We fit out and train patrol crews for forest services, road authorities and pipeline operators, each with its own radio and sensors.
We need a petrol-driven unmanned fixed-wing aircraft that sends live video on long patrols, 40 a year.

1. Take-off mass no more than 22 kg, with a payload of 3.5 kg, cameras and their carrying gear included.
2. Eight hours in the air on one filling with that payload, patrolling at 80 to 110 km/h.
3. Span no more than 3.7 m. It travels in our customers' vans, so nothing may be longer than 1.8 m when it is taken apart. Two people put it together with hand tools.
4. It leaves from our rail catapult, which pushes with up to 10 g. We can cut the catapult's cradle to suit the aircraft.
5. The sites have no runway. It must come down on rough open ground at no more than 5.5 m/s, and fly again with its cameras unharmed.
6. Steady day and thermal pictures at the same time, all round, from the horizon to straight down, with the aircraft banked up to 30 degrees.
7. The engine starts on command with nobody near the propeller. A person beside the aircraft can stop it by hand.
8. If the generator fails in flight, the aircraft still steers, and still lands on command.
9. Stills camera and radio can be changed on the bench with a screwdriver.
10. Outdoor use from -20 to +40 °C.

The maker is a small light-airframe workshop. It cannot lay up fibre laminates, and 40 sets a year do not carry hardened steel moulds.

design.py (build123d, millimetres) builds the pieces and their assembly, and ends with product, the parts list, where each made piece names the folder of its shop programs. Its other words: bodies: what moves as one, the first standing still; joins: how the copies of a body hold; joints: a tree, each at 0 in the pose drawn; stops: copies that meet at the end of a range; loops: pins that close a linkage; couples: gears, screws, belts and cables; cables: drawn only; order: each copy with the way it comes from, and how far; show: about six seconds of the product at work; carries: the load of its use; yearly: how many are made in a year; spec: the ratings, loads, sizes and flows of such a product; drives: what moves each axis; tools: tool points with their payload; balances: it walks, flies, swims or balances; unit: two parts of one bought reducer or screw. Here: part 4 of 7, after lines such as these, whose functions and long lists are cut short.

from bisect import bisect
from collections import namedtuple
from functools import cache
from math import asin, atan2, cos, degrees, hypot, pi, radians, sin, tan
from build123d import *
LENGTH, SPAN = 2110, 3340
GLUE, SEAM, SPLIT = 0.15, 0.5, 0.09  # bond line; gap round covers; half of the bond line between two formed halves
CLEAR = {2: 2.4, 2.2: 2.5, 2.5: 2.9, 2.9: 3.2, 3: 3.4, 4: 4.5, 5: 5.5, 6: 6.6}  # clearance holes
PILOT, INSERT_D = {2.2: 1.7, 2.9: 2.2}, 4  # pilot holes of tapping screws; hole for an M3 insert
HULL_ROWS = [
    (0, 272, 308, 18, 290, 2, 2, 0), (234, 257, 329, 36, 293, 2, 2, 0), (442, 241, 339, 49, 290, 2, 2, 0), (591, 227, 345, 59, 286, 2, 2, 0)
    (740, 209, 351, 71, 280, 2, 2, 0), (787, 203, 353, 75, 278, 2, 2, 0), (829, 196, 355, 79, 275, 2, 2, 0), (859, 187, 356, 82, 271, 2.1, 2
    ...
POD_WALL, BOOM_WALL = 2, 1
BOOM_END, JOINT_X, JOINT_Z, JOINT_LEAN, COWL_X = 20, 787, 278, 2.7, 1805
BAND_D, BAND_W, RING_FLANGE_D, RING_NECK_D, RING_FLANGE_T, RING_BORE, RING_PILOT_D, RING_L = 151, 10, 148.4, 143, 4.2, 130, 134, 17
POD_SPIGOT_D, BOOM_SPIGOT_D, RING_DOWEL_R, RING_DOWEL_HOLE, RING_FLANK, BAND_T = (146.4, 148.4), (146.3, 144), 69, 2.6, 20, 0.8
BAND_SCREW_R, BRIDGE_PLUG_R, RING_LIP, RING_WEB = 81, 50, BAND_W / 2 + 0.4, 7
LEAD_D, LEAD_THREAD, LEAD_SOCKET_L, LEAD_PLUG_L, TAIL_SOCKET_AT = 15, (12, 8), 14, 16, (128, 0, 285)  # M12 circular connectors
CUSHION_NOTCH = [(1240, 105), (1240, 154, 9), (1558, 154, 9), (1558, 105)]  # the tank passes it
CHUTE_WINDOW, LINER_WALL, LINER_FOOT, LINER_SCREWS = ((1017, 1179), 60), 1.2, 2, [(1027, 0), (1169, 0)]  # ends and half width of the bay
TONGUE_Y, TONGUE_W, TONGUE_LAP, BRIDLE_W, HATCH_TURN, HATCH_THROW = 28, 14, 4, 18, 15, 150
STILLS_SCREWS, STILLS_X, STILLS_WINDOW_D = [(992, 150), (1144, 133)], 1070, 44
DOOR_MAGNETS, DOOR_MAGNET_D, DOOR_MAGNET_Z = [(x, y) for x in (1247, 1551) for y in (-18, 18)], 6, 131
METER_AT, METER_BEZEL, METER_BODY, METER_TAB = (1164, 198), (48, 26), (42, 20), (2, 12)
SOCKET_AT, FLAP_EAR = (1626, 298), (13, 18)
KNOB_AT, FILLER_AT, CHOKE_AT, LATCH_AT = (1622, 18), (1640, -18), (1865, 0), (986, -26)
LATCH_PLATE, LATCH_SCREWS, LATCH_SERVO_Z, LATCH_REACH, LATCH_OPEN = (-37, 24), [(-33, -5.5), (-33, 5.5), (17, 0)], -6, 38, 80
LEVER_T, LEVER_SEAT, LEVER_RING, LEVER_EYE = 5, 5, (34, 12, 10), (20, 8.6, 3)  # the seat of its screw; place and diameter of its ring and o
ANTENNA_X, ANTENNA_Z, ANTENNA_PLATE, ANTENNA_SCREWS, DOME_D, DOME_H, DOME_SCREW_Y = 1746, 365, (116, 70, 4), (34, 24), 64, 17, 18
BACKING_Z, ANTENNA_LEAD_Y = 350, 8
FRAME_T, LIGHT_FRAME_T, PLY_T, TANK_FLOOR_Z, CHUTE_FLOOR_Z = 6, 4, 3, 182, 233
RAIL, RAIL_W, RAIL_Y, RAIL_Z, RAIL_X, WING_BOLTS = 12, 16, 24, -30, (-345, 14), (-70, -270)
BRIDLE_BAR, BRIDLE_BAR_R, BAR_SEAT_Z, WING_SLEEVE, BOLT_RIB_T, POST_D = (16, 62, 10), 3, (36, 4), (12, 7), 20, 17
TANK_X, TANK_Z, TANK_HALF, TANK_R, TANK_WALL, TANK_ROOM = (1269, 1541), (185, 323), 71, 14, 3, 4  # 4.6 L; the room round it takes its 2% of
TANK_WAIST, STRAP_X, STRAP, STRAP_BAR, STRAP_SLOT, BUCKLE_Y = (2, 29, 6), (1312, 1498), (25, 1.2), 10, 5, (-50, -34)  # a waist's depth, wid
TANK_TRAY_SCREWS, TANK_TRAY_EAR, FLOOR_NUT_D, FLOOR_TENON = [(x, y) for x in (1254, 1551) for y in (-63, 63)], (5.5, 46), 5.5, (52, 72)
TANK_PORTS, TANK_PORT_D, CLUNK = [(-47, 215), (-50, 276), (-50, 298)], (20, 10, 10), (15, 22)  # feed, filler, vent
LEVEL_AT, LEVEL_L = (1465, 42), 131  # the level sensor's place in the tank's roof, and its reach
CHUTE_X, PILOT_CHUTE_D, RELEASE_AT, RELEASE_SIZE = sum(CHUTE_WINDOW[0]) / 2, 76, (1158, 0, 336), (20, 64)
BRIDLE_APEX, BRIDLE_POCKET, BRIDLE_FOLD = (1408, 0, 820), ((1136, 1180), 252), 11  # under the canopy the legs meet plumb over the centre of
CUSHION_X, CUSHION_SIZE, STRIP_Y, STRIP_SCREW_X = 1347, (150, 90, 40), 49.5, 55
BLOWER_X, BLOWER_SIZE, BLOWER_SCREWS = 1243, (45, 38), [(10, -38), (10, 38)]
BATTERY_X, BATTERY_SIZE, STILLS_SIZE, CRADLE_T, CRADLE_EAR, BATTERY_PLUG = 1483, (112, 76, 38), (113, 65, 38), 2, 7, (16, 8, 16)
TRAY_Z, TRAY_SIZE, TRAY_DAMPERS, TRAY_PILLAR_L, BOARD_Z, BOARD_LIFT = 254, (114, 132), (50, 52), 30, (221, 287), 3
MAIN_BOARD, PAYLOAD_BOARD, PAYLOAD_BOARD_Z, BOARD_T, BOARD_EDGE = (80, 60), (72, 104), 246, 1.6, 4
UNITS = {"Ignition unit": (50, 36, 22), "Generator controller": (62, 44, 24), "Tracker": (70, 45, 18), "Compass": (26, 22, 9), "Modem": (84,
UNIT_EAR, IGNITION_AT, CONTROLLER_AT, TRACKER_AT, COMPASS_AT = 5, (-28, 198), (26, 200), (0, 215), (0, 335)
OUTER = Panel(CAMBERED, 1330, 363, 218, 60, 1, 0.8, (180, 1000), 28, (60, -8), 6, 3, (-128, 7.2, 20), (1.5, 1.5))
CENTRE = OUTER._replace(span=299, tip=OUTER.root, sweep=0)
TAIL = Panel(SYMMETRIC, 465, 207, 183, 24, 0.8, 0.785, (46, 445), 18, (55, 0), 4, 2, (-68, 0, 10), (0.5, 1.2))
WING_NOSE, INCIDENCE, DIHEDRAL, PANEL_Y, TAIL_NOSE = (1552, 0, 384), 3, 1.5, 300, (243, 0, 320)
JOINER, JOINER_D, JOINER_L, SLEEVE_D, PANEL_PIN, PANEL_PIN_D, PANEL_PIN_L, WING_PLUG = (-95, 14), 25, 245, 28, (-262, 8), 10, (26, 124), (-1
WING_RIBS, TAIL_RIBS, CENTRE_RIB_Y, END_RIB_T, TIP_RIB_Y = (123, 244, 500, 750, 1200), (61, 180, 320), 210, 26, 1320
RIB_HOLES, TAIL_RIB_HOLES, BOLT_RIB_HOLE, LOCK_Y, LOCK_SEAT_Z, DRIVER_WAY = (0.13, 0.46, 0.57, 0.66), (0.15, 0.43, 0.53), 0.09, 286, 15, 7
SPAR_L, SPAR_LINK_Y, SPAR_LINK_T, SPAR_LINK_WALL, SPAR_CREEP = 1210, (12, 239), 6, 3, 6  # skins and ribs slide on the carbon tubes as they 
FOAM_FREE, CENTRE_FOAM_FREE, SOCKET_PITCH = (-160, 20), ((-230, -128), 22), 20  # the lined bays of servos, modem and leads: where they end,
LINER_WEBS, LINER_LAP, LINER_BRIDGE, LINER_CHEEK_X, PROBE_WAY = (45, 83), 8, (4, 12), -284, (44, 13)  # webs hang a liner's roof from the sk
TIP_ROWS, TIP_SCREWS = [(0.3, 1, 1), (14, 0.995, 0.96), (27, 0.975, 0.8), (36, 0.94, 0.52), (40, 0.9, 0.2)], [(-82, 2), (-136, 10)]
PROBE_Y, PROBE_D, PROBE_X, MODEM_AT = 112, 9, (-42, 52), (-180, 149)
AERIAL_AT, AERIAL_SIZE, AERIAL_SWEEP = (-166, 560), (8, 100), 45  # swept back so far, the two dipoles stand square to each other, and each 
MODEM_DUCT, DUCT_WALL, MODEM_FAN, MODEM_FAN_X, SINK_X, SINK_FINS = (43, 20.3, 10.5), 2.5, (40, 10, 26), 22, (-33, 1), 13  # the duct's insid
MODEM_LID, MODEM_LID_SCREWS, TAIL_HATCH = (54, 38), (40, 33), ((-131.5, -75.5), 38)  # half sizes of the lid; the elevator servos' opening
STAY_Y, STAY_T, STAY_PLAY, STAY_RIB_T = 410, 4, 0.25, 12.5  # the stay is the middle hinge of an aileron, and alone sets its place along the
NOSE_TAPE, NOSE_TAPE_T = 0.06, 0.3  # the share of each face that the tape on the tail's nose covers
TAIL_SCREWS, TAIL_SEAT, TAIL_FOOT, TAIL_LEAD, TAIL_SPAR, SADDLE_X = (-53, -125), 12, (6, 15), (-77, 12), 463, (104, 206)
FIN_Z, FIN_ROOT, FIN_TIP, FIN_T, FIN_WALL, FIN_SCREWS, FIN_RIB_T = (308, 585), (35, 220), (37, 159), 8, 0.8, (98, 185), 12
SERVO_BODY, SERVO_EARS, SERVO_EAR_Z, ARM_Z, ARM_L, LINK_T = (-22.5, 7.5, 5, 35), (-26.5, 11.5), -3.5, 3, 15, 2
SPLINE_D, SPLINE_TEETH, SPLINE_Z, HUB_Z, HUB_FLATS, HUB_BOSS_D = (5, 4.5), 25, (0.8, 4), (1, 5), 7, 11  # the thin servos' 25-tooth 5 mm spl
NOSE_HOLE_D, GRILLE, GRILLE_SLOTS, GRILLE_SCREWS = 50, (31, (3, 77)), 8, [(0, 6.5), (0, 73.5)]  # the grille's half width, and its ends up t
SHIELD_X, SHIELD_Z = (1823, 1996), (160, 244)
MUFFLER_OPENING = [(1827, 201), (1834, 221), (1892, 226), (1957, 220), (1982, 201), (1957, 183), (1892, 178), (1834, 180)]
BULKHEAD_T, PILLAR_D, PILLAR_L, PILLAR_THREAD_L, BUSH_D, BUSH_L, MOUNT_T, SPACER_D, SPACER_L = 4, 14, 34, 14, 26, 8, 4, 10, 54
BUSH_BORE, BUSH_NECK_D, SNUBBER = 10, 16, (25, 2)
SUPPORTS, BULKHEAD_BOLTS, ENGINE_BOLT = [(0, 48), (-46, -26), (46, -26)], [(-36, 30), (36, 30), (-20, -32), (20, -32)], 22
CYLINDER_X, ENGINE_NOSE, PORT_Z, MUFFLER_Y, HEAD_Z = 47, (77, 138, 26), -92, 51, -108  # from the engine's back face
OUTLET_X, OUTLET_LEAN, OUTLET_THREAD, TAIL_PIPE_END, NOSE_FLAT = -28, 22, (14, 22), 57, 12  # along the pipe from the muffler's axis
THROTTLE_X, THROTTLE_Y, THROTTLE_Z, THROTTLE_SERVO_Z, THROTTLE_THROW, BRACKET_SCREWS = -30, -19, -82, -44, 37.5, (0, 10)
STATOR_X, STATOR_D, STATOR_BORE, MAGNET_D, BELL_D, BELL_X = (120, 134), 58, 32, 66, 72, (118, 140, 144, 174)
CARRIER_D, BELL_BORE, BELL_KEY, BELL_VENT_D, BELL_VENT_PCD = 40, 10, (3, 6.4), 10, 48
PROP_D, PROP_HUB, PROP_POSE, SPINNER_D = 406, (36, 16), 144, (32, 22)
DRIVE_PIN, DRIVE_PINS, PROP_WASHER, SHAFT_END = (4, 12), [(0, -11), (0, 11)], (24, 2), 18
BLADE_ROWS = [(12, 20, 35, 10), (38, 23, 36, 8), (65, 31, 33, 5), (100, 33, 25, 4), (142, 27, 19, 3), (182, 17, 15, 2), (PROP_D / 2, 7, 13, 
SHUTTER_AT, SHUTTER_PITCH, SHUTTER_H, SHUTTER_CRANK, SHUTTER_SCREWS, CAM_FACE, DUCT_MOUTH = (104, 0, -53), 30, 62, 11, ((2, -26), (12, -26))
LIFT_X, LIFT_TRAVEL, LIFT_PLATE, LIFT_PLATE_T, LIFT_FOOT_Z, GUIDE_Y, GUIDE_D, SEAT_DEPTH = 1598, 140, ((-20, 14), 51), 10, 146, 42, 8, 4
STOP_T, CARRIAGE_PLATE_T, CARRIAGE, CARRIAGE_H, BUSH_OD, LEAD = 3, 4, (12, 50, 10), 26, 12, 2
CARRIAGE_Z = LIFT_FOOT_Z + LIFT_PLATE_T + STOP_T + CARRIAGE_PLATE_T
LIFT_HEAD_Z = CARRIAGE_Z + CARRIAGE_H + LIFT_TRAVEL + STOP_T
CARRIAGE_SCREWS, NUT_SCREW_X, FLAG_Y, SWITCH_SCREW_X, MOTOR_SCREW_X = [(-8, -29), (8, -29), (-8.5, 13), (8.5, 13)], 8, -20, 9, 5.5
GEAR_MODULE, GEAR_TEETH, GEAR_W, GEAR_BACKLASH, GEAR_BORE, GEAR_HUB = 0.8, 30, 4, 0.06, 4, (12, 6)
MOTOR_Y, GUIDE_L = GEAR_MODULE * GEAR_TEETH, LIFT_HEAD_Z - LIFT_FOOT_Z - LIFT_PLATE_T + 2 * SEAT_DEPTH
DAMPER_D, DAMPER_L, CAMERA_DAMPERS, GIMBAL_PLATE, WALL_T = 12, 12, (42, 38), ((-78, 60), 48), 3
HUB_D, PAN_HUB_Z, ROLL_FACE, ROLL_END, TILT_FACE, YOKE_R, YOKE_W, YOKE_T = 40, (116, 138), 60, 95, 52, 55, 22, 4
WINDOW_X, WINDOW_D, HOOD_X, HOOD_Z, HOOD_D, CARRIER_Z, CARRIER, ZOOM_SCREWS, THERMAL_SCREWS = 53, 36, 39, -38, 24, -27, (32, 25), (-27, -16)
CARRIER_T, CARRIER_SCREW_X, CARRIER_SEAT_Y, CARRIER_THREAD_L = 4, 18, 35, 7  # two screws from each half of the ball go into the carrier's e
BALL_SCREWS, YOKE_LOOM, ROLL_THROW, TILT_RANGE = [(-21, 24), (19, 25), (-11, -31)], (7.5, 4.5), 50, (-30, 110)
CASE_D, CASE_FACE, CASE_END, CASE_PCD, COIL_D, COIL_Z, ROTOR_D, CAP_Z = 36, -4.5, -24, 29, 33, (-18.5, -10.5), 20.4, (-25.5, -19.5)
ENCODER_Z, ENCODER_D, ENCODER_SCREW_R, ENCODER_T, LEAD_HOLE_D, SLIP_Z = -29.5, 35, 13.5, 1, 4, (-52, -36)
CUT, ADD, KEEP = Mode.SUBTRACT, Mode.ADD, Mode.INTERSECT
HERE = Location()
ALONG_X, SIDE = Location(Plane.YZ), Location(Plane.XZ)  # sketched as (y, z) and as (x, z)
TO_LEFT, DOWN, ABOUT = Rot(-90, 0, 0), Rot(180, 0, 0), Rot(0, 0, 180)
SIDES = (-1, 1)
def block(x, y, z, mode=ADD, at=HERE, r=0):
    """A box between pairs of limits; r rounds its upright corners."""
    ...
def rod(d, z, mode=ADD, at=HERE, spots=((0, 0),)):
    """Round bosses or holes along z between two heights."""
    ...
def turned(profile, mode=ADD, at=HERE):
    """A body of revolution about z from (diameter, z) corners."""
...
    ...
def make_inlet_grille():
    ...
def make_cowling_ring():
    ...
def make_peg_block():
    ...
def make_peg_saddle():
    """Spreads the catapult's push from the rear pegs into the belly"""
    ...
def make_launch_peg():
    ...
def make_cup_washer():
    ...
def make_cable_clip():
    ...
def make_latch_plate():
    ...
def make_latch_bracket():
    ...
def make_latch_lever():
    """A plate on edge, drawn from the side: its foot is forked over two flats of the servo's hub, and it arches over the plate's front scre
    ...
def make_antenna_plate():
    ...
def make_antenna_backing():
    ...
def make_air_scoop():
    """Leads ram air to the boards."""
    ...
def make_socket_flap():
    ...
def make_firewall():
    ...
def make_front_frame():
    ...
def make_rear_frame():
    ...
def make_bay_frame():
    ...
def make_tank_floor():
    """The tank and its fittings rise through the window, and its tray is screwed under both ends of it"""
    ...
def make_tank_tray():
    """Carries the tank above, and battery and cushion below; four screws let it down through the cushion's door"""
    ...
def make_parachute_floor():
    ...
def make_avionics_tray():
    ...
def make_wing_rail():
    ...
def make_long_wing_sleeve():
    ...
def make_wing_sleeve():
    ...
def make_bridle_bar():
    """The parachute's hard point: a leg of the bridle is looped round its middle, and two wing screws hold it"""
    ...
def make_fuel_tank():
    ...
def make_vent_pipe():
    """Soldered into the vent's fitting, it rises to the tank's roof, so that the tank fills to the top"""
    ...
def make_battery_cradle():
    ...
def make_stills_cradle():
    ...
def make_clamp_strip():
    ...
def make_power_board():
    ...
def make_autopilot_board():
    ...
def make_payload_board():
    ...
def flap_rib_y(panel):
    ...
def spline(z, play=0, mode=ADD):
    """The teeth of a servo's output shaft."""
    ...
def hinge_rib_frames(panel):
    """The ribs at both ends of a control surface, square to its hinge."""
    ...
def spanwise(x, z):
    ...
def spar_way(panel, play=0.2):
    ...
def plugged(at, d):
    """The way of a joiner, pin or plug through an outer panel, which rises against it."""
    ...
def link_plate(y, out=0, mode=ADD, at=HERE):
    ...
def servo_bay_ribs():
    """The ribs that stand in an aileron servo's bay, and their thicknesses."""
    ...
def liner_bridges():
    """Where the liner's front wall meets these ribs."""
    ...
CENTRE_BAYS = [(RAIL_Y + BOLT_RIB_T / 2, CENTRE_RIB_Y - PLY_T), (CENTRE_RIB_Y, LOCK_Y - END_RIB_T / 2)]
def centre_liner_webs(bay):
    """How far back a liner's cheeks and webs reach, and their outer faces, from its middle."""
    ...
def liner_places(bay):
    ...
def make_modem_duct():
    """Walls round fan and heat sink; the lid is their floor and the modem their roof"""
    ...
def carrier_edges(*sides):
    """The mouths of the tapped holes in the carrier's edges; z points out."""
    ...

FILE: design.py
# ---------------------------------------------------------------- Bought parts
@cache
def screw(kind, d, length):
    """A screw with its shank toward -z."""
    wide, high = {"cap": ({2: 3.8, 2.5: 4.5, 3: 5.5, 4: 7, 5: 8.5, 6: 10}.get(d), d), "button": (1.9 * d, 0.55 * d), "pan": (2 * d, 0.8 * d), "tapping": (1.9 * d, 0.83 * d), "sunk": (2.24 * d, 0), "set": (d, 0)}[kind]
    tip = [(0, -length), (0.2 * d, -length), (d, 0.8 * d - length)] if kind == "tapping" else [(0, -length), (0.76 * d, -length), (d, 0.12 * d - length)]
    head = {"cap": [(d, 0), (wide, 0), (wide, 0.9 * high), (0.9 * wide, high)], "sunk": [(d, -0.62 * d), (wide, 0)], "set": [(d, 0)],
            "button": [(d, 0), (wide, 0), (wide, 0.15 * high), (0.9 * wide, 0.4 * high), (0.6 * wide, high)]}.get(kind, [(d, 0), (wide, 0), (wide, 0.5 * high), (0.65 * wide, high)])
    with BuildPart() as part:
        turned(tip + head + [(0, high)])
        prism(circle_of(6, (0.55 if kind == "set" else 0.8) * d), (high - 0.45 * d, high), CUT)
    return part.part


@cache
def tube(d, bore, length, start=0):
    """Tubes, pins, washers, spacers, inserts, magnets and panes."""
    with BuildPart() as part:
        rod(d, (start, start + length))
        if bore:
            rod(bore, (start, start + length), CUT)
    return part.part


def hinge_tube(panel):
    """It stands 0.2 proud of both ends of its control surface."""
    return tube(panel.tube, panel.pin + 0.1, flap(panel).length - sum(panel.gaps) + 0.4, panel.gaps[0] - 0.2)


@cache
def hex_nut(d, flats, high, collar=0):
    with BuildPart() as nut:
        prism(hexagon(flats), (0, high))
        rod(0.9 * flats, (0, high + collar))
        rod(d, (0, high + collar), CUT)
    return nut.part


@cache
def lathed(*profile):
    with BuildPart() as part:
        turned(profile)
    return part.part


def bobbin(d, length, thread, stud):
    """A rubber mount, tapped at z = 0, with a stud beyond its length."""
    return lathed((thread, 0), (d, 0), (d, 1.5), (0.85 * d, length / 2), (d, length - 1.5), (d, length), (thread, length), (thread, length + stud), (0, length + stud), (0, 1.6 * thread), (thread, 1.6 * thread))


def make_servo():
    x0, x1, half, deep = SERVO_BODY
    with BuildPart() as case:
        block((x0, x1), both(half), (-deep, 0), r=1)
        block((SERVO_EARS[0] - 3, SERVO_EARS[1] + 3), both(half - 1), (SERVO_EAR_Z - 2, SERVO_EAR_Z), r=1)
        rod(CLEAR[2.2], (-8, 0), CUT, spots=[(x, 0) for x in SERVO_EARS])
        rod(6.1, (-5.1, 0), CUT)
    return case.part


def make_servo_output():
    with BuildPart() as shaft:
        rod(6, (-5, SPLINE_Z[0]))
        spline(SPLINE_Z)
        rod(2, (-1, SPLINE_Z[1]), CUT)
    return shaft.part


def spline_socket():
    """Cuts a hub's teeth; the web above them is clamped between the shaft's end and the screw's head."""
    spline((HUB_Z[0], SPLINE_Z[1]), 0.04, CUT)
    rod(2.2, HUB_Z, CUT)


def make_servo_arm():
    with BuildPart() as arm:
        prism(oblong((0, 0), (ARM_L, 0), 5.6), (ARM_Z, ARM_Z + LINK_T))
        rod(9, HUB_Z)
        spline_socket()
        rod(2, HUB_Z, CUT, spots=[(ARM_L, 0)])
    return arm.part


def make_spline_hub():
    with BuildPart() as hub:
        prism(hexagon(HUB_FLATS), HUB_Z)
        spline_socket()
    return hub.part


def make_engine():
    """A 40 cm3 four-stroke, its cylinder hanging down, with its carburettor."""
    (neck, nose, nose_d), cylinder = ENGINE_NOSE, Pos(CYLINDER_X, 0, 0)
    with BuildPart() as engine:
        block(both(28), both(28), (0, 8), at=ALONG_X, r=6)
        turned([(0, 8), (50, 8), (50, neck - 6), (nose_d + 6, neck + 4), (nose_d, neck + 12), (nose_d, nose), (0, nose)], at=ALONG_X)
        block((neck - 12, CAM_FACE), both(17), (-34, -10), r=3)
        fins = [(d, z - dz) for z in range(-34, -99, -5) for d, dz in ((44, 0), (60, 0), (60, 1.6), (44, 1.6))]
        turned([(0, -15), (44, -15), *fins, (44, -101), (56, -101), (56, -116), (0, -116)], at=cylinder)
        for y in both(12):
            block((CYLINDER_X - 12, neck + 9), (y - 8, y + 8), (-128, -116), r=5)
            rod(6, (-118, -32), spots=[(neck + 5, y)])
        rod(17, (0, 33), at=Pos(CYLINDER_X, 0, PORT_Z) * TO_LEFT)
        rod(12, (22, 33), CUT, Pos(CYLINDER_X, 0, PORT_Z) * TO_LEFT)
        rod(13, (0, 46), at=Pos(CYLINDER_X, 0, HEAD_Z) * SIDE)  # spark plug and its cap
        rod(9, (-4, 0), at=HEAD_SENSOR)
        rod(4, (-8, 0), CUT, HEAD_SENSOR)
        block((STATOR_X[0] - 7, STATOR_X[0] - 1), both(8), (NOSE_FLAT, nose_d), CUT)  # seat of the stator carrier's set screw
        turned([(0, -46), (24, -46), (18, -40), (22, -38), (22, -20), (13, -17), (13, 28), (0, 28)], at=Pos(0, 0, THROTTLE_Z) * ALONG_X)
        block((THROTTLE_X - 11, THROTTLE_X + 11), (THROTTLE_Y, 14), (THROTTLE_Z - 14, THROTTLE_Z + 12), r=2)
        rod(6.1, (-5.1, 0), CUT, ENGINE.inverse() * THROTTLE)
        rod(15.1, (20, nose), CUT, ALONG_X)
        rod(4, (0, 8), CUT, ALONG_X, ENGINE_BOLTS)
        rod(3, (CAM_FACE - 8, CAM_FACE), CUT, ALONG_X, SHUTTER_SCREWS)
    return engine.part


def make_crankshaft():
    _, floor, _, face = BELL_X
    with BuildPart() as crank:
        turned([(0, 20.1), (15, 20.1), (15, floor), (BELL_BORE, floor), (BELL_BORE, face - 3), (8, face - 3), (8, face + PROP_HUB[1] + SHAFT_END), (0, face + PROP_HUB[1] + SHAFT_END)])
        block((0, 6.3), both(1.5), (floor + 2, face - 6))
    return crank.part


def make_throttle_lever():
    with BuildPart() as lever:
        rod(6, (-5, ARM_Z + LINK_T))
        prism(oblong((0, 0), (ARM_L, 0), 6.4), (ARM_Z, ARM_Z + LINK_T))
        rod(2, (ARM_Z, ARM_Z + LINK_T), CUT, spots=[(ARM_L, 0)])
    return lever.part


def make_muffler():
    port = Pos(CYLINDER_X, 0, PORT_Z) * TO_LEFT
    band = [(36, -7), (38, -7), (38, 0), (37, 0.5), (38, 1), (38, 8), (36, 8)]
    with BuildPart() as can:
        turned([(0, -53), (15, -53), (36, -15), *band, (31, 24), (29, 66), (25, 66), (24, 76), (18, 79), (0, 79)], at=Pos(0, MUFFLER_Y, PORT_Z) * ALONG_X)
        rod(12, (24, MUFFLER_Y), at=port)
        prism(circle_of(6, 18), (33, 38), at=port)
        rod(15, (0, OUTLET_THREAD[1]), at=OUTLET)
        rod(12, (OUTLET_THREAD[0] - 2, OUTLET_THREAD[1]), CUT, OUTLET)
        rod(9, (0, OUTLET_THREAD[1]), CUT, OUTLET)
    return can.part


def make_heat_shield():
    """A mat on the inside of the cowling, round the muffler"""
    with BuildPart() as mat:
        layer(*SHIELD_X, POD_WALL + GLUE, POD_WALL + GLUE + 1, 1)
        block(SHIELD_X, (30, 120), SHIELD_Z, KEEP)
        prism(Face(Wire([Edge.make_spline(MUFFLER_OPENING, periodic=True)])), (-120, -30), CUT, SIDE)
    return mat.part


def make_propeller():
    hub_d, hub_t = PROP_HUB
    sections = []
    for r, chord, angle, thick in BLADE_ROWS:
        spots = [(chord / 2 * cos(a), thick / 2 * sin(a) * (1 + 0.4 * cos(a))) for a in (2 * pi * k / 12 for k in range(12))]
        sections.append(Location((r, 0, hub_t / 2), (angle, 0, 0)) * ALONG_X * Wire([Edge.make_spline(spots, periodic=True, parameters=list(range(13)))]))
    blade = Solid.make_loft(sections)
    with BuildPart() as prop:
        rod(hub_d, (0, hub_t))
        add([blade, ABOUT * blade])
        rod(8.1, (0, hub_t), CUT)
        rod(DRIVE_PIN[0] + 0.1, (0, DRIVE_PIN[1] / 2 + 1), CUT, spots=DRIVE_PINS)
    return prop.part


def make_band_clamp():
    half, lugs = BAND_W / 2, JOINT.inverse() * BAND_SCREW
    side = [(BAND_D, half), (RING_NECK_D + 1.2, half), flank(RING_NECK_D + 1.2), flank(BAND_D - 2 * BAND_T)]
    with BuildPart() as band:
        turned(side + [(d, -z) for d, z in side[::-1]])
        rod(BAND_W, (-20, 0), at=lugs)
        block((0, BAND_SCREW_R - BAND_D / 2 + 0.7), both(half - 1), (-20, 0), at=lugs)
        block((-8, 12), both(half + 1), (-12, -8), CUT, lugs)
        rod(CLEAR[4], (-9, 0), CUT, lugs)
        rod(4, (-20, -9), CUT, lugs)
    return band.part


def boxed_unit(name):
    length, width, high = UNITS[name]
    with BuildPart() as unit:
        block(both(length / 2), both(width / 2), (0, high), r=3)
        block(both(length / 2 + 2 * UNIT_EAR), both(7), (0, 2), r=3)
        rod(CLEAR[3], (0, 2), CUT, spots=unit_screws(name))
    return unit.part


def make_battery():
    (length, width, high), (a, b, _) = BATTERY_SIZE, BATTERY_PLUG
    with BuildPart() as box:
        block(both(length / 2), both(width / 2), (0, high))
        fillet(box.edges(), 4)
        block(both(a / 2 - 1), both(b / 2 - 1), (-7.5, 0), CUT, BATTERY.inverse() * BATTERY_SOCKET, r=2)
    return box.part


def make_battery_plug():
    a, b, length = BATTERY_PLUG
    with BuildPart() as plug:
        block(both(a / 2), both(b / 2), (0, length), r=2)
        block(both(a / 2 - 1), both(b / 2 - 0.98), (-7, 0), r=2)  # its sprung contacts grip
    return plug.part


def tank_grommet(d):
    return lathed((6, -4.5), (d, -4.5), (d + 1.6, -TANK_WALL), (d, -TANK_WALL), (d, 0), (d + 3, 0), (d + 3, 1.5), (6, 1.5))


def make_tank_strap():
    (width, t), depth, floor = STRAP, TANK_WAIST[0], TANK_FLOOR_Z
    half, top, r = TANK_HALF - depth, TANK_Z[1] - depth, TANK_R - depth
    with BuildPart() as strap:
        block(both(half + t), (floor - 40, top + t), both(width / 2), r=r + t)
        block(both(half), (floor - 40, top), both(width / 2), CUT, r=r)
        block(both(2 * half), (floor - 40, floor), both(width / 2), CUT)
        for s in SIDES:
            block((s * (half - STRAP_BAR - t), s * (half + t)), (floor - FRAME_T - t, floor + t), both(width / 2))
            block((s * (half - STRAP_BAR), s * half), (floor - FRAME_T, floor), both(width / 2), CUT)
        block(BUCKLE_Y, (top + t, top + t + 5), both(width / 2 + 2), r=1.5)
    return strap.part


def make_tank_pad():
    with BuildPart() as pad:
        block(both(STRAP[0] / 2), both(TANK_HALF - TANK_R - 2), (0, TANK_Z[0] + TANK_WAIST[0] - TANK_FLOOR_Z))
    return pad.part


def make_vent_fitting():
    with BuildPart() as elbow:
        rod(8, (-11, -POD_WALL - 0.1))
        rod(5, (-POD_WALL - 1, 2))
        rod(4.5, (0, 13), at=Pos(0, 0, -7.5) * TO_LEFT)
        rod(3, (-9, 2), CUT)
        rod(3, (0, 13), CUT, Pos(0, 0, -7.5) * TO_LEFT)
    return elbow.part


def make_parachute():
    """The canopy in its bag, with a pocket for the bridle, and on it the sprung pilot chute that throws the hatch off."""
    (x0, x1), floor, (d, length) = CHUTE_WINDOW[0], LINER.position.Z + LINER_FOOT, RELEASE_SIZE
    with BuildPart() as pilot:
        add(hull(x0, x1, POD_WALL + 0.1))
        rod(PILOT_CHUTE_D, (floor + 80, 400), KEEP, spots=[(CHUTE_X, 0)])
    with BuildPart() as chute:
        add(hull(x0, x1, 8))
        chute_bay(LINER_WALL + 1.3, floor, KEEP)
        add(pilot.part)
        rod(7, (0, LINER_FOOT + 2), CUT, LINER, LINER_SCREWS)
        prism(oblong((0, 0), (0, -40), d), both(length / 2), CUT, RELEASE)
        block(BRIDLE_POCKET[0], both(BRIDLE_W / 2), (BRIDLE_POCKET[1], RELEASE_AT[2] + 5), CUT)
        block((RELEASE_AT[0], BRIDLE_POCKET[0][1]), both(BRIDLE_W / 2), (RELEASE_AT[2], 400), CUT)
    return chute.part


def make_canopy_release():
    d, length = RELEASE_SIZE
    return lathed((0, -length / 2), (8, -length / 2), (8, -20), (d, -16), (d, 10), (12, 13), (12, 22), (8, 22), (8, length / 2), (0, length / 2))


def rib_room(panel, at, t, share):
    """A rib's place in the foam, which runs on through the rib's hole at this share of the chord."""
    with BuildPart() as room:
        block(both(SPAN), both(100), (-GLUE, t + GLUE), at=at)
        rod(8, (-1, t + 1), CUT, at, [tuple(point(at.inverse(), *mid_point(panel, at.position.Y, share)))[:2]])
    return room.part

def panel_foam(hand):
    """The core that keeps a panel's skins from buckling and backs their seams; it is poured through the end ribs in the bonding jig, round waxed tubes"""
    f, (free_x, free_z), own = flap(OUTER), FOAM_FREE, PANEL.inverse()
    ribs = [*servo_bay_ribs(), (hinge_rib_frames(OUTER)[1], FRAME_T), *((rib_frame(y), PLY_T) for y in WING_RIBS[1:])]
    ends = [rib_frame(y) for y in (FRAME_T + GLUE, TIP_RIB_Y - FRAME_T - GLUE)]
    with BuildPart() as core:
        add(Solid.make_loft([(at * rib_face(OUTER, at)).outer_wire() for at in ends], ruled=True))
        block((-OUTER.root, cove_x(OUTER) + PLY_T + GLUE), (-1, f.length + 1), both(60), CUT, f.at)
        block((-SPAN, free_x + GLUE), (0, WING_RIBS[1]), (-60, free_z + GLUE), CUT)
        for y in LINER_WEBS:
            block((-SPAN, free_x + GLUE), (y - LINER_WALL - GLUE, y + GLUE), both(60), CUT)
        for y in liner_bridges():
            block((free_x - LINER_BRIDGE[0] - GLUE, free_x + GLUE), [y + v for v in both(LINER_BRIDGE[1] + GLUE)], (0, free_z + LINER_BRIDGE[0] + GLUE), CUT)
        for at, t in ribs:
            add(rib_room(OUTER, at, t, RIB_HOLES[0]), mode=CUT)
        for y in SPAR_LINK_Y:
            link_plate(y, GLUE, CUT, rib_frame(y))
        for (at, d), length in ((spar_way(OUTER, 0.3), SPAR_L), (plugged(JOINER_AT, JOINER_D), JOINER_L)):
            rod(d, (0, length + SPAR_CREEP), CUT, at)
        rod(AERIAL_SIZE[0] + 0.2, (-0.1, AERIAL_SIZE[1] + 0.1), CUT, own * AERIAL)
        if hand < 0:
            rod(PROBE_D + 0.4, (PROBE_X[0] - 0.1, 10), CUT, own * opposite(PROBE))
            block(both(7.2), both(8.2), (PROBE_X[0] + 1.8, PROBE_X[0] + 20.2), CUT, own * opposite(PROBE))
    return core.part if hand > 0 else mirror(core.part, Plane.XZ)


def make_right_wing_foam():
    return panel_foam(-1)


def make_left_wing_foam():
    return panel_foam(1)


def make_centre_foam():
    (x0, x1), roof = CENTRE_FOAM_FREE
    with BuildPart() as core:
        prism(rib_face(CENTRE, rib_frame(0)), both(LOCK_Y - END_RIB_T / 2 - GLUE), at=SIDE)
        block((x0 - GLUE, x1 + GLUE), both(PANEL_Y), (-60, roof + GLUE), CUT)
        block((-SPAN, x1 + GLUE), both(RAIL_Y), both(60), CUT)
        for bay, s in corners_of(CENTRE_BAYS, SIDES):
            for at, (x, y) in corners_of(liner_places(bay), centre_liner_webs(bay)):
                block((x - GLUE, x1 + GLUE), (s * (y + 2 * GLUE), s * (y - LINER_WALL - GLUE)), both(60), CUT, at)
        for s in SIDES:
            add(rib_room(CENTRE, rib_frame(s * RAIL_Y + BOLT_RIB_T / 2), BOLT_RIB_T, BOLT_RIB_HOLE), mode=CUT)
            add(rib_room(CENTRE, rib_frame(s * (CENTRE_RIB_Y - PLY_T / 2) + PLY_T / 2), PLY_T, RIB_HOLES[0]), mode=CUT)
        rod(SLEEVE_D + 0.3, both(PANEL_Y), CUT, SIDE, [JOINER])
    return core.part


def make_tail_foam():
    """Half of the tailplane's core, from the dam outward; turned over, the left one is the right one"""
    f, ends = flap(TAIL), (rib_frame(TAIL_RIBS[0] + GLUE), hinge_rib_frames(TAIL)[1] * Pos(0, 0, FRAME_T + GLUE))
    with BuildPart() as core:
        add(Solid.make_loft([(at * rib_face(TAIL, at)).outer_wire() for at in ends], ruled=True))
        block((-TAIL.root, cove_x(TAIL) + PLY_T + GLUE), (-1, f.length + 1), both(60), CUT, f.at)
        for y in TAIL_RIBS[1:]:
            add(rib_room(TAIL, rib_frame(y), PLY_T, TAIL_RIB_HOLES[1]), mode=CUT)
        rod(TAIL.spar[2] + 0.3, (0, TAIL.span), CUT, spar_way(TAIL)[0])
    return core.part


def flap_foam(panel):
    """The core of a control surface, which backs both its seams; it is poured through the tip rib"""
    root, tip, _ = flap_rib_y(panel)

    def section(y):
        (low_nose, low), (high_nose, high) = ((nose, face.trim(0, 0.9)) for nose, face, _ in (flap_edges(panel, y, side, -GLUE) for side in SIDES))
        return Wire([high_nose, high, Edge.make_line(high @ 1, low @ 1), low.reversed(), low_nose.reversed()])

    with BuildPart() as core:
        add(Solid.make_loft([section(y) for y in (root + GLUE, tip - PLY_T - GLUE)], ruled=True))
        rod(panel.tube + 0.1, (0, tip), CUT, TO_LEFT)
        if panel is OUTER:
            block(both(100), [STAY_Y + v for v in both(STAY_RIB_T / 2 + GLUE)], both(20), CUT)
            rod(panel.tube - 1.3, (STAY_Y - STAY_RIB_T, STAY_Y + STAY_RIB_T), at=spanwise(-2 * panel.tube, 0))
    return core.part


def make_aileron_foam():
    return flap_foam(OUTER)


def make_elevator_foam():
    return flap_foam(TAIL)


def make_nose_tape():
    """Laps the seam along the tailplane's nose, under the paint"""

    def section(y):
        (low, high), (low_in, high_in) = ([foil_edge(foil_points(TAIL, abs(y), side, TAIL.wall + out), Vector(0, 0, 1)).trim(0, NOSE_TAPE) for side in SIDES] for out in (NOSE_TAPE_T + 0.05, 0.05))
        return Pos(0, y - abs(y), 0) * Wire([high, Edge.make_line(high @ 1, high_in @ 1), high_in.reversed(), low_in, Edge.make_line(low_in @ 1, low @ 1), low.reversed()])

    with BuildPart() as tape:
        add(Solid.make_loft([section(y) for y in (SEAM - TAIL.span, 0, TAIL.span - SEAM)], ruled=True))
    return tape.part


def make_cushion_blower():
    d, high = BLOWER_SIZE
    with BuildPart() as blower:
        turned([(0, 0), (d - 12, 0), (d - 12, 12), (d, 14), (d, high - 6), (d - 6, high - 3), (20, high - 3), (20, high), (16, high), (16, high - 6), (0, high - 6)])
        prism(oblong(*BLOWER_SCREWS, 12), (0, 2))
        rod(16, (0, CUSHION_X - CUSHION_SIZE[0] / 2 - BLOWER_X), at=Pos(0, 0, high - 15) * ALONG_X)
        rod(CLEAR[3], (0, 2), CUT, spots=BLOWER_SCREWS)
    return blower.part


def make_modem_fan():
    side, high, inlet = MODEM_FAN
    with BuildPart() as fan:
        block(both(side / 2), both(side / 2), (0, high), r=2)
        rod(inlet, (0, high - 2), CUT)
        block((-side / 2, 0), both(side / 2 - 3), (1, high - 2), CUT)
        rod(inlet / 2, (1, high - 2))
    return fan.part


def make_modem_sink():
    (side, high, _), top = MODEM_FAN, MODEM_DUCT[2]
    pitch = (side - 0.8) / (SINK_FINS - 1)
    with BuildPart() as sink:
        block(SINK_X, both(side / 2), (top - 2, top))
        for k in range(SINK_FINS):
            block(SINK_X, (k * pitch - side / 2, k * pitch - side / 2 + 0.8), (top - high, top - 2))
    return sink.part


def make_tray_pillar():
    with BuildPart() as pillar:
        prism(hexagon(5.5), (0, TRAY_PILLAR_L))
        for z in (0, TRAY_PILLAR_L - 10):
            rod(3, (z, z + 10), CUT)
    return pillar.part


def make_cushion():
    length, width, high = CUSHION_SIZE
    with BuildPart() as bag:
        block(both(length / 2), both(width / 2), (0, high))
        fillet(bag.edges().filter_by(Axis.X).group_by(Axis.Z)[-1], 12)
        block(both(length / 2), both(STRIP_Y + 4.5), (0, 1))
        rod(CLEAR[3], (0, 1), CUT, spots=corners_of(both(STRIP_SCREW_X), both(STRIP_Y)))
    return bag.part


def make_stills_camera():
    length, width, high = STILLS_SIZE
    with BuildPart() as camera:
        block(both(length / 2), both(width / 2), (1, high), r=5)
        turned([(0, high), (56, high), (56, high + 40), (48, high + 46), (40, high + 46), (40, high + 43), (0, high + 43)])
    return camera.part


def make_hour_meter():
    (a, b), (c, d) = METER_BEZEL, METER_BODY
    with BuildPart() as meter:
        block(both(a / 2), both(b / 2), (0, 2.5), r=2)
        block((-a / 2 - METER_TAB[0], 0), both(METER_TAB[1] / 2), (0, 1.5), r=1.5)
        block(both(c / 2 - 0.1), both(d / 2 - 0.1), (-18, 0), r=2)
        block(both(15), both(7), (1.5, 2.5), CUT)
    return meter.part


def make_meter_display():
    with BuildPart() as glass:
        block(both(14.9), both(6.9), (1.5, 2))
    return glass.part


def make_choke_knob():
    with BuildPart() as knob:
        turned([(0, -8), (4, -8), (4, 0), (2, 0), (2, 16), (0, 16)])
        with Locations((0, 0, 17)):
            Sphere(4)
    return knob.part


def make_dome():
    with BuildPart() as dome:
        rod(DOME_D, (0, DOME_H))
        fillet(dome.edges().group_by(Axis.Z)[-1], 7)
        rod(3, (0, 7), CUT, spots=[(0, y) for y in both(DOME_SCREW_Y)])
    return dome.part


def make_lead_screw():
    low, high = LIFT_FOOT_Z + LIFT_PLATE_T, LIFT_HEAD_Z
    with BuildPart() as spindle:
        turned([(0, low - 4), (4, low - 4), (4, low), (5.4, low), (5.4, low + 0.5), (8, low + 0.5), (8, high - 0.5), (5.4, high - 0.5), (5.4, high), (4, high), (4, high + 21), (0, high + 21)])
        block((1.5, 3), both(3), (high + 15, high + 21), CUT)
    return spindle.part


def make_lead_nut():
    with BuildPart() as nut:
        turned([(8.1, -11), (10.2, -11), (10.2, 0), (22, 0), (22, 3.5), (8.1, 3.5)])
        rod(CLEAR[3], (0, 3.5), CUT, spots=[(x, 0) for x in both(NUT_SCREW_X)])
    return nut.part


def make_lift_motor():
    with BuildPart() as case:
        rod(16, (-52, 0))
        rod(4.1, (-6.1, 0), CUT)
        rod(2, (-4, 0), CUT, spots=[(x, 0) for x in both(MOTOR_SCREW_X)])
    return case.part


def make_lift_motor_shaft():
    with BuildPart() as shaft:
        rod(4, (-6, 21))
        block((1.5, 3), both(3), (15, 21), CUT)
    return shaft.part


def make_limit_switch():
    with BuildPart() as fork:
        block(both(SWITCH_SCREW_X + 3), both(3), (0, 2.5), r=2)
        block(both(6), both(3), (0, 11))
        block(both(2), both(3), (3, 11), CUT)
        rod(CLEAR[2], (0, 2.5), CUT, spots=[(x, 0) for x in both(SWITCH_SCREW_X)])
    return fork.part


def make_zoom_camera():
    floor = CARRIER_Z + CARRIER_T
    with BuildPart() as camera:
        block((-34, 36), both(18.5), (floor, 17))
        rod(WINDOW_D - 5, (36, WINDOW_X - 5), at=ALONG_X)
        rod(2.5, (floor, floor + 5), CUT, spots=[(x, 0) for x in ZOOM_SCREWS])
    return camera.part


def make_thermal_camera():
    with BuildPart() as camera:
        block((-7, 14), both(10.5), (CARRIER_Z - 21, CARRIER_Z))
        rod(HOOD_D - 8, (14, HOOD_X - 5), at=Pos(0, 0, HOOD_Z) * ALONG_X)
        rod(2.5, (CARRIER_Z - 5, CARRIER_Z), CUT, spots=[(x, 0) for x in THERMAL_SCREWS])
    return camera.part


# ---------------------------------------------------------------- Assembly
def per_side(*places):
    """Right and left copies, place by place."""
    return [copy for at in places for copy in pair(at)]


def per_cartridge(spots=((0, 0),), z=0, turn=HERE):
    return [copy for at in CARTRIDGES for copy in spread(at, spots, z, turn)]


def ribs_at(base, at, t):
    return flat_pair(base * at, t)


FLAPS = list(zip(HINGES, (OUTER, TAIL)))
FLAP_SERVOS = per_side(*(at * servo_frame(panel) for at, panel in FLAPS))
FLAP_OUTPUTS = per_side(*(at * servo_frame(panel, (0, 0, -1)) for at, panel in FLAPS))
FLAP_HORNS = per_side(*(at * horn_frame(panel) for at, panel in FLAPS))
SERVOS = [*FLAP_SERVOS, THROTTLE_SERVO, SHUTTER_SERVO, LATCH_SERVO]
OUTPUTS = [*FLAP_OUTPUTS, THROTTLE_SERVO, SHUTTER_FLAPS[0] * Pos(0, 0, 6) * DOWN, LATCH_SERVO * Rot(0, 0, 30)]
ARM_TIPS = [at * Pos(ARM_L, 0, ARM_Z + LINK_T) for at in OUTPUTS[:5]]
LEVER_TIP = THROTTLE * Pos(ARM_L, 0, ARM_Z + LINK_T)
SHUTTER_PINS = [at * Pos(*SHUTTER_PIN, 0.1 - SHUTTER_H) for at in SHUTTER_FLAPS]
HINGE_PINS = [[copy for y, turn in ((-servo_rib_t(panel), TO_LEFT), (flap(panel).length + FRAME_T, SIDE)) for copy in pair(at * Pos(0, y, 0) * turn)] for at, panel in FLAPS]
LIFT_HEAD, LIFT_FOOT, CARRIAGE_AT = LIFT * Pos(0, 0, LIFT_HEAD_Z), LIFT * Pos(0, 0, LIFT_FOOT_Z + LIFT_PLATE_T) * DOWN, LIFT * Pos(0, 0, CARRIAGE_Z)
LIFT_BEARINGS, SWITCH = [LIFT_FOOT, LIFT_HEAD], LIFT_HEAD * Pos(0, FLAG_Y) * DOWN
GEARS = [LIFT_HEAD * Pos(0, 0, LIFT_PLATE_T + 1), LIFT_HEAD * Location((0, MOTOR_Y, LIFT_PLATE_T + 1), (0, 0, 180 / GEAR_TEETH))]
PLATFORM_DAMPERS = spread(FRONT_FRAME, corners_of(both(GUIDE_Y), PLATFORM_Z), FRAME_T)
JOINT_BEARINGS = [*per_cartridge(z=CASE_FACE - 5), *per_cartridge(z=CAP_Z[0]), IDLER * Pos(0, 0, CASE_FACE - 5)]
CARRIER_AT, COVER_AT = BALL * Pos(0, 0, CARRIER_Z), PAN * Pos(0, 0, CASE_FACE - 3)
GROMMETS = [Pos(ANTENNA_X + x, y, ANTENNA_Z - 3.8) for x, y in ANTENNA_SPOTS]
CLIP_SCREWS = CLIP_PLACES[-1] + CLIP_PLACES[1]
COVER_LEDGES = per_side(*(PANEL * SERVO_COVER * Pos(*spot) * turn * DOWN for spot, turn in zip(SERVO_COVER_SCREWS, (ABOUT, HERE))))
ENGINE_BUSHES = spread(MOUNT, SUPPORTS, 0, DOWN) + spread(MOUNT, SUPPORTS, MOUNT_T)

# Screws by the job that they do: kind, size, length, places. Against the engine's shaking, those into metal are set with medium thread lock,
# and those into inserts and those that the crew undoes have a nylon patch.
SCREWS = {
    "Band screw": ("cap", 4, 20, [BAND_SCREW]),
    "Peg screw": ("cap", 5, 20, [at * Pos(0, 0, 5) for at in PEGS]),
    "Peg block screw": ("cap", 5, 16, [at * Pos(0, 0, 1) for at in PEG_BOLTS]),
    "Top screw": ("button", 4, 10, [at * Pos(0, 0, 1) for at in TOP_BOLTS]),
    "Cowling screw": ("button", 3, 8, [at * Pos(0, 0, 0.08) for at in COWL_SCREWS]),
    "Clip screw": ("tapping", 2.9, 9.5, [at * Pos(0, 0, 0.05) for at in CLIP_SCREWS]),
    "Hatch screw": ("tapping", 2.2, 9.5, HATCH_SCREWS),
    "Latch screw": ("tapping", 2.9, 13, spread(LATCH, LATCH_SCREWS, 2)),
    "Lever screw": ("cap", 2, 10, [LATCH * Pos(0, 0, LEVER_SEAT)]),
    "Antenna screw": ("sunk", 3, 20, spread(ANTENNA, ANTENNA_SPOTS, ANTENNA_PLATE[2])),
    "Dome screw": ("button", 3, 8, spread(ANTENNA, [(0, y) for y in both(DOME_SCREW_Y)], 0, DOWN)),
    "Cradle screw": ("button", 3, 6, spread(BATTERY, cradle_screws(BATTERY_SIZE), 3) + spread(STILLS, cradle_screws(STILLS_SIZE), 3)),
    "Strip screw": ("button", 3, 6, [at * Pos(x, 0, 2) for at in STRIPS for x in both(STRIP_SCREW_X)]),
    "Unit screw": ("button", 3, 6, [at for places in UNIT_SCREWS.values() for at in places]),
    "Board screw": ("button", 3, 8, [at * Pos(0, 0, BOARD_T) for at in BOARD_HOLES]),
    "Blower screw": ("button", 3, 6, spread(BLOWER, BLOWER_SCREWS, 2)),
    "Regulator screw": ("button", 3, 5, spread(REGULATOR, unit_screws("Servo regulator"), 2)),
    "Liner screw": ("button", 3, 6, spread(LINER, LINER_SCREWS, LINER_FOOT)),
    "Tank tray screw": ("button", 4, 12, spread(HERE, TANK_TRAY_SCREWS, TANK_FLOOR_Z - FRAME_T, DOWN)),
    "Grille screw": ("tapping", 2.2, 6.5, spread(CHIN_FACE, GRILLE_SCREWS, 1)),
    "Tray screw": ("cap", 3, 10, spread(TRAY, TRAY_SPOTS, -DAMPER_L - TRAY_PILLAR_L - FRAME_T, DOWN)),
    "Damper screw": ("button", 3, 6, spread(TRAY, TRAY_SPOTS, PLY_T)),
    "Long wing screw": ("cap", 6, 90, spread(BRIDLE_BARS[0], BAR_HOLES, BRIDLE_BAR[2])),
    "Wing screw": ("cap", 6, 55, spread(BRIDLE_BARS[1], BAR_HOLES, BRIDLE_BAR[2])),
    "Cover screw": ("tapping", 2.2, 6.5, per_side(*spread(PANEL * SERVO_COVER, SERVO_COVER_SCREWS, OUTER.wall))),
    "Panel screw": ("cap", 4, 10, spread(WING, [(PANEL_PIN[0], y) for y in both(LOCK_Y)], LOCK_SEAT_Z)),
    "Lid screw": ("tapping", 2.2, 6.5, spread(MODEM, corners_of(*map(both, MODEM_LID_SCREWS)), -1, DOWN)),
    "Modem screw": ("button", 3, 20, spread(MODEM, unit_screws("Modem"), -1, DOWN)),
    "Tip screw": ("tapping", 2.9, 9.5, per_side(*(PANEL * Pos(x, TIP_RIB_Y + 4, z) * TO_LEFT for x, z in TIP_SCREWS))),
    "Tail screw": ("button", 4, 35, [at * Pos(0, 0, 1) for at in TAIL_BOLTS]),
    "Fin screw": ("button", 4, 16, [at * Pos(0, 0, 1) for at in FIN_BOLTS]),
    "Servo screw": ("tapping", 2.2, 6.5, [copy for k, at in enumerate(SERVOS) for copy in servo_screws(at, k == 4)]),
    "Arm screw": ("pan", 2, 5, [at * Pos(0, 0, ARM_Z + LINK_T) for at in OUTPUTS[:5]]),
    "Bulkhead screw": ("cap", 5, 20, spread(BULKHEAD, BULKHEAD_BOLTS, BULKHEAD_T)),
    "Pillar screw": ("sunk", 5, 16, spread(BULKHEAD, SUPPORTS, 0, DOWN)),
    "Mount screw": ("cap", 5, 12, spread(MOUNT, SUPPORTS, MOUNT_T + BUSH_L + SNUBBER[1])),
    "Engine screw": ("cap", 4, 65, spread(MOUNT, ENGINE_BOLTS, 0, DOWN)),
    "Bracket screw": ("cap", 3, 8, spread(MOUNT, [(y, THROTTLE_SERVO_Z) for y in BRACKET_SCREWS], MOUNT_T + 4) + spread(SHAFT, SHUTTER_SCREWS, CAM_FACE + 3)),
    "Carrier set screw": ("set", 4, 8, [SHAFT * Pos(0, NOSE_FLAT + 8, STATOR_X[0] - 4) * TO_LEFT]),
    "Shutter screw": ("tapping", 2.2, 6.5, spread(SHUTTER, [(0, y) for y in both(SHUTTER_WALL)], -SHUTTER_H - 2, DOWN)),
    "Guide screw": ("button", 4, 12, [copy for at in LIFT_BEARINGS for copy in spread(at, GUIDES, LIFT_PLATE_T)]),
    "Platform screw": ("cap", 3, 10, [at * Pos(0, 0, -FRAME_T) * DOWN for at in PLATFORM_DAMPERS]),
    "Carriage screw": ("button", 3, 10, spread(CARRIAGE_AT, CARRIAGE_SCREWS, -CARRIAGE_PLATE_T, DOWN)),
    "Lead nut screw": ("button", 3, 10, spread(CARRIAGE_AT, [(x, 0) for x in both(NUT_SCREW_X)], CARRIAGE[2] + 3.5)),
    "Motor screw": ("cap", 2, 8, spread(LIFT_HEAD, [(x, MOTOR_Y) for x in both(MOTOR_SCREW_X)], 5)),
    "Switch screw": ("cap", 2, 8, spread(SWITCH, [(x, 0) for x in both(SWITCH_SCREW_X)], 2.5)),
    "Gear set screw": ("set", 3, 4, [at * Pos(5.5, 0, GEAR_W + 3) * ALONG_X for at in GEARS]),
    "Hanger screw": ("button", 3, 6, spread(PAN_AXIS, HANGERS, HANGER_Z - WALL_T, DOWN) + spread(COVER_AT, COVER_SCREWS, 0, DOWN) + spread(GIMBAL_TOP, POST_SCREWS, WALL_T)),
    "Housing screw": ("sunk", 2.5, 8, per_cartridge(CASE_SCREWS, CASE_FACE + WALL_T)),
    "Encoder screw": ("cap", 2, 10, per_cartridge(ENCODER_SCREWS, ENCODER_Z - ENCODER_T, DOWN)),
    "Pan screw": ("cap", 2.5, 16, spread(PAN, FLANGE_SCREWS, PAN_HUB_Z[1] - PAN_HUB_Z[0] - 9.5)),
    "Yoke screw": ("sunk", 2.5, 8, [copy for at in (ROLL, IDLER, TILT) for copy in spread(at, FLANGE_SCREWS, YOKE_T)]),
    "Camera screw": ("sunk", 2.5, 8, spread(CARRIER_AT, [(x, 0) for x in ZOOM_SCREWS], 0, DOWN) + spread(CARRIER_AT, [(x, 0) for x in THERMAL_SCREWS], CARRIER_T)),
    "Carrier screw": ("cap", 2, 16, [CARRIER_AT * at * Pos(0, 0, CARRIER_SEAT_Y - CARRIER[1]) for at in carrier_edges(*SIDES)]),
    "Ball screw": ("tapping", 2.2, 9.5, spread(BALL * SIDE, BALL_SCREWS, 3)),
}
INSERT_GRIPS = {"Cradle screw": 3, "Strip screw": 3, "Unit screw": 2, "Board screw": BOARD_T + BOARD_LIFT, "Blower screw": 2, "Regulator screw": 2, "Liner screw": LINER_FOOT}
FRAME_INSERTS = [at * Pos(0, 0, -grip) for name, grip in INSERT_GRIPS.items() for at in SCREWS[name][3]]


def copies(part, places):
    return [at * part for at in places]


def screws(name):
    return copies(screw(*SCREWS[name][:3]), SCREWS[name][3])


if __name__ == "__main__":
    aileron, elevator = HINGES
    aileron_skins, elevator_skins = ([opposite(at) * DOWN, at] for at in HINGES)
    assembly = Compound(children=[
        make_left_pod_shell(),  # Left pod shell-1
        make_right_pod_shell(),  # Right pod shell-1
        FIREWALL * make_firewall(),  # Firewall-1
        FRONT_FRAME * make_front_frame(),  # Front frame-1
        REAR_FRAME * make_rear_frame(),  # Rear frame-1
        BAY_FRAME * make_bay_frame(),  # Bay frame-1
        Pos(0, 0, TANK_FLOOR_Z) * make_tank_floor(),  # Tank floor-1
        *copies(lathed((4, 0), (FLOOR_NUT_D, 0), (FLOOR_NUT_D, LIGHT_FRAME_T), (10, LIGHT_FRAME_T), (10, LIGHT_FRAME_T + 1), (4, LIGHT_FRAME_T + 1)), spread(HERE, TANK_TRAY_SCREWS, TANK_FLOOR_Z)),  # Floor nut
        Pos(0, 0, TANK_FLOOR_Z - FRAME_T) * make_tank_tray(),  # Tank tray-1

        *copies(make_tank_pad(), [Pos(x, 0, TANK_FLOOR_Z) for x in STRAP_X]),  # Tank pad
        *copies(make_tank_strap(), map(across, STRAP_X)),  # Tank strap
        Pos(0, 0, CHUTE_FLOOR_Z) * make_parachute_floor(),  # Parachute floor-1
        *copies(make_wing_rail(), RAILS),  # Wing rail
        JOINT * make_pod_ring(),  # Pod ring-1
        JOINT * DOWN * make_boom_ring(),  # Boom ring-1
        JOINT * Pos(RING_DOWEL_R, 0, -4) * tube(2.5, 0, 10),  # Ring dowel-1
        JOINT * make_band_clamp(),  # Band clamp-1
        JOINT * Pos(0, 0, 3.5) * make_plug_bridge(),  # Plug bridge-1
        *copies(lathed((0, -7), (8, -7), (8, 0.3), (12, 0.3), (12, 14), (0, 14)), pair(PLUG_AT)),  # Loom plug
        *copies(lathed((0, 8), (8.2, 8), (8.2, 0.3), (12, 0.3), (12, 16), (0, 16)), pair(PLUG_AT * DOWN)),  # Loom socket
        *copies(lathed((0, -LEAD_PLUG_L), (9, -LEAD_PLUG_L), (LEAD_D, -10), (LEAD_D, 0), (LEAD_THREAD[0], 0), LEAD_THREAD, (0, LEAD_THREAD[1])), LEAD_SOCKETS),  # Lead plug
        *copies(lathed((0, 10), (LEAD_THREAD[0], 10), (LEAD_THREAD[0], 0), (LEAD_D, 0), (LEAD_D, LEAD_SOCKET_L), (0, LEAD_SOCKET_L)), LEAD_SOCKETS),  # Lead socket
        make_right_boom_shell(),  # Right boom shell-1
        make_left_boom_shell(),  # Left boom shell-1
        Pos(0, LIGHT_FRAME_T / 2, 0) * SIDE * make_boom_keel(),  # Boom keel-1
        frame((BOOM_END, 0, row_at(HULL_ROWS, BOOM_END)[4]), (0, 1, 0), (-1, 0, 0)) * make_tail_cap(),  # Tail cap-1
        make_tail_saddle(),  # Tail saddle-1
        make_cowling(),  # Cowling-1
        CHIN_FACE * make_inlet_grille(),  # Inlet grille-1
        make_heat_shield(),  # Heat shield-1
        make_cowling_ring(),  # Cowling ring-1
        *copies(tube(4, 3, 5, -5), [*(at * Pos(0, 0, -2.4) for at in COWL_SCREWS), *spread(Pos(ANTENNA_X, 0, BACKING_Z), ANTENNA_SPOTS, 0, DOWN)]),  # Insert M3
        *copies(tube(5, 4, 6, -6), [*(at * Pos(0, 0, -2.4) for at in TOP_BOLTS), *(at * Pos(0, 0, -2 * TAIL_SEAT) for at in TAIL_BOLTS), *(at * Pos(0, 0, -FIN_T) for at in FIN_BOLTS)]),  # Insert M4
        *copies(tube(INSERT_D, 3, 4, -4), FRAME_INSERTS),  # Frame insert
        *copies(make_long_wing_sleeve(), spread(BRIDLE_BARS[0], BAR_HOLES)),  # Long wing sleeve
        *copies(make_wing_sleeve(), spread(BRIDLE_BARS[1], BAR_HOLES)),  # Wing sleeve
        *copies(make_bridle_bar(), BRIDLE_BARS),  # Bridle bar
        *copies(make_cup_washer(), TOP_BOLTS + TAIL_BOLTS + FIN_BOLTS),  # Cup washer
        *copies(make_peg_block(), PEGS),  # Peg block
        make_peg_saddle(),  # Peg saddle-1
        *copies(make_launch_peg(), PEGS),  # Launch peg
        *copies(tube(10, 5.3, 1), PEG_BOLTS + spread(BULKHEAD, BULKHEAD_BOLTS, -FRAME_T, DOWN)),  # Washer M5
        *copies(make_cable_clip(), [at * Pos(0, 0, -POD_WALL - 0.15) for at in CLIP_SCREWS]),  # Cable clip
        make_parachute_hatch(),  # Parachute hatch-1
        make_parachute_rim(),  # Parachute rim-1
        make_parachute_liner(),  # Parachute liner-1
        LATCH * make_latch_plate(),  # Latch plate-1
        LATCH * make_latch_bracket(),  # Latch bracket-1
        LATCH * rib_frame(LEVER_T / 2) * make_latch_lever(),  # Latch lever-1
        make_parachute(),  # Parachute-1
        RELEASE * make_canopy_release(),  # Canopy release-1
        make_stills_hatch(),  # Stills hatch-1
        make_stills_rim(),  # Stills rim-1
        STILLS_WINDOW * tube(STILLS_WINDOW_D + 6, 0, 2),  # Stills window-1
        STILLS * make_stills_camera(),  # Stills camera-1
        STILLS * tube(50, 0, 1),  # Stills pad-1
        STILLS * make_stills_cradle(),  # Stills cradle-1
        make_cushion_door(),  # Cushion door-1
        *copies(make_magnet_bridge(), [HERE, Pos(CUSHION_NOTCH[1][0] + CUSHION_NOTCH[2][0], 0) * ABOUT]),  # Magnet bridge
        *copies(tube(DOOR_MAGNET_D, 0, 3), [Pos(x, y, DOOR_MAGNET_Z + z) for z in (-3, 0) for x, y in DOOR_MAGNETS]),  # Door magnet
        CUSHION * make_cushion(),  # Air cushion-1
        BLOWER * make_cushion_blower(),  # Cushion blower-1
        *copies(make_clamp_strip(), STRIPS),  # Clamp strip
        make_fuel_tank(),  # Fuel tank-1
        PORTS[0] * tank_grommet(TANK_PORT_D[0]),  # Tank bung-1
        *copies(tank_grommet(TANK_PORT_D[1]), [*PORTS[1:], LEVEL]),  # Tank grommet
        LEVEL * lathed((0, -LEVEL_L), (5, -LEVEL_L), (5, -8), (7.4, -4.5), (6.7, -4.5), (6.7, 1.5), (11, 1.5), (11, 7), (0, 7)),  # Level sensor-1
        CLUNK_AT * lathed((0, -CLUNK[1]), (CLUNK[0] - 3, -CLUNK[1]), (CLUNK[0], 2 - CLUNK[1]), (CLUNK[0], -2), (4.5, 0), (4.5, 7), (0, 7)),  # Fuel clunk-1
        FUEL_VENT * make_vent_fitting(),  # Vent fitting-1
        *copies(lathed((3, -14), (4.5, -14), (4.5, -8), (7.4, -4.5), (6.7, -4.5), (6.7, 1.5), (11, 1.5), (11, 4), (4.5, 4), (4.5, 14), (3, 14)), PORTS),  # Tank fitting
        PORTS[2] * make_vent_pipe(),  # Vent pipe-1
        FILLER * lathed((3, -16), (5, -16), (5, -9), (10, -9), (10, 0), (26, 0), (26, 1.5), (14, 1.5), (14, 3), (19, 3), (20, 5), (20, 13), (17, 15), (0, 15), (0, 0), (3, 0)),  # Filler valve-1
        KNOB * lathed((0, -13), (8, -13), (8, -9), (10, -9), (10, 0), (13, 0), (13, 1), (8, 1), (8, 15), (16, 16), (16, 19), (0, 20)),  # Stop switch-1
        *copies(hex_nut(10, 16, 5), [on_back(*spot) * Pos(0, 0, -POD_WALL - 0.35) * DOWN for spot in (FILLER_AT, KNOB_AT)]),  # Panel nut
        SOCKET * lathed((0, -13), (16, -13), (16, 0), (20, 0), (20, 0.5), (12, 0.5), (12, -6), (0, -6)),  # Service socket-1
        SOCKET * Pos(0, 0, 0.5) * make_socket_flap(),  # Socket flap-1
        SOCKET * Pos(*FLAP_EAR) * lathed((0, -6.5), (2.6, -6.5), (3.9, -4.2), (3, -4.2), (3, 2.5), (5.5, 2.5), (4.5, 3.2), (0, 3.4)),  # Flap rivet-1
        SCOOP * Pos(0, 0, 0.1) * make_air_scoop(),  # Air scoop-1
        METER * make_hour_meter(),  # Hour meter-1
        METER * make_meter_display(),  # Meter display-1
        CHOKE * make_choke_knob(),  # Choke knob-1
        ANTENNA * make_antenna_plate(),  # Antenna plate-1
        ANTENNA * Pos(0, 0, ANTENNA_PLATE[2]) * make_dome(),  # Navigation antenna-1
        *copies(tube(8, 3.2, 3.8), GROMMETS),  # Antenna grommet
        make_antenna_backing(),  # Antenna backing-1
        BATTERY * make_battery(),  # Battery-1
        BATTERY_SOCKET * make_battery_plug(),  # Battery plug-1
        BATTERY * make_battery_cradle(),  # Battery cradle-1
        TRAY * make_avionics_tray(),  # Avionics tray-1
        *copies(bobbin(DAMPER_D, DAMPER_L, 3, 6), spread(TRAY, TRAY_SPOTS, 0, DOWN)),  # Tray damper
        *copies(make_tray_pillar(), spread(TRAY, TRAY_SPOTS, -DAMPER_L - TRAY_PILLAR_L)),  # Tray pillar
        BOARDS[0] * make_power_board(),  # Power board-1
        BOARDS[1] * make_autopilot_board(),  # Autopilot board-1
        BOARDS[2] * make_payload_board(),  # Payload board-1
        *copies(tube(6, 3.2, BOARD_LIFT, -BOARD_LIFT), BOARD_HOLES),  # Board spacer
        UNIT_PLACES["Ignition unit"] * boxed_unit("Ignition unit"),  # Ignition unit-1
        UNIT_PLACES["Generator controller"] * boxed_unit("Generator controller"),  # Generator controller-1
        UNIT_PLACES["Tracker"] * boxed_unit("Tracker"),  # Tracker-1
        UNIT_PLACES["Compass"] * boxed_unit("Compass"),  # Compass-1
        REGULATOR * boxed_unit("Servo regulator"),  # Servo regulator-1
        MODEM_SEAT * boxed_unit("Modem"),  # Modem-1
        MODEM * make_modem_duct(),  # Modem duct-1
        MODEM_FAN_AT * make_modem_fan(),  # Modem fan-1
        MODEM * make_modem_sink(),  # Modem heat sink-1
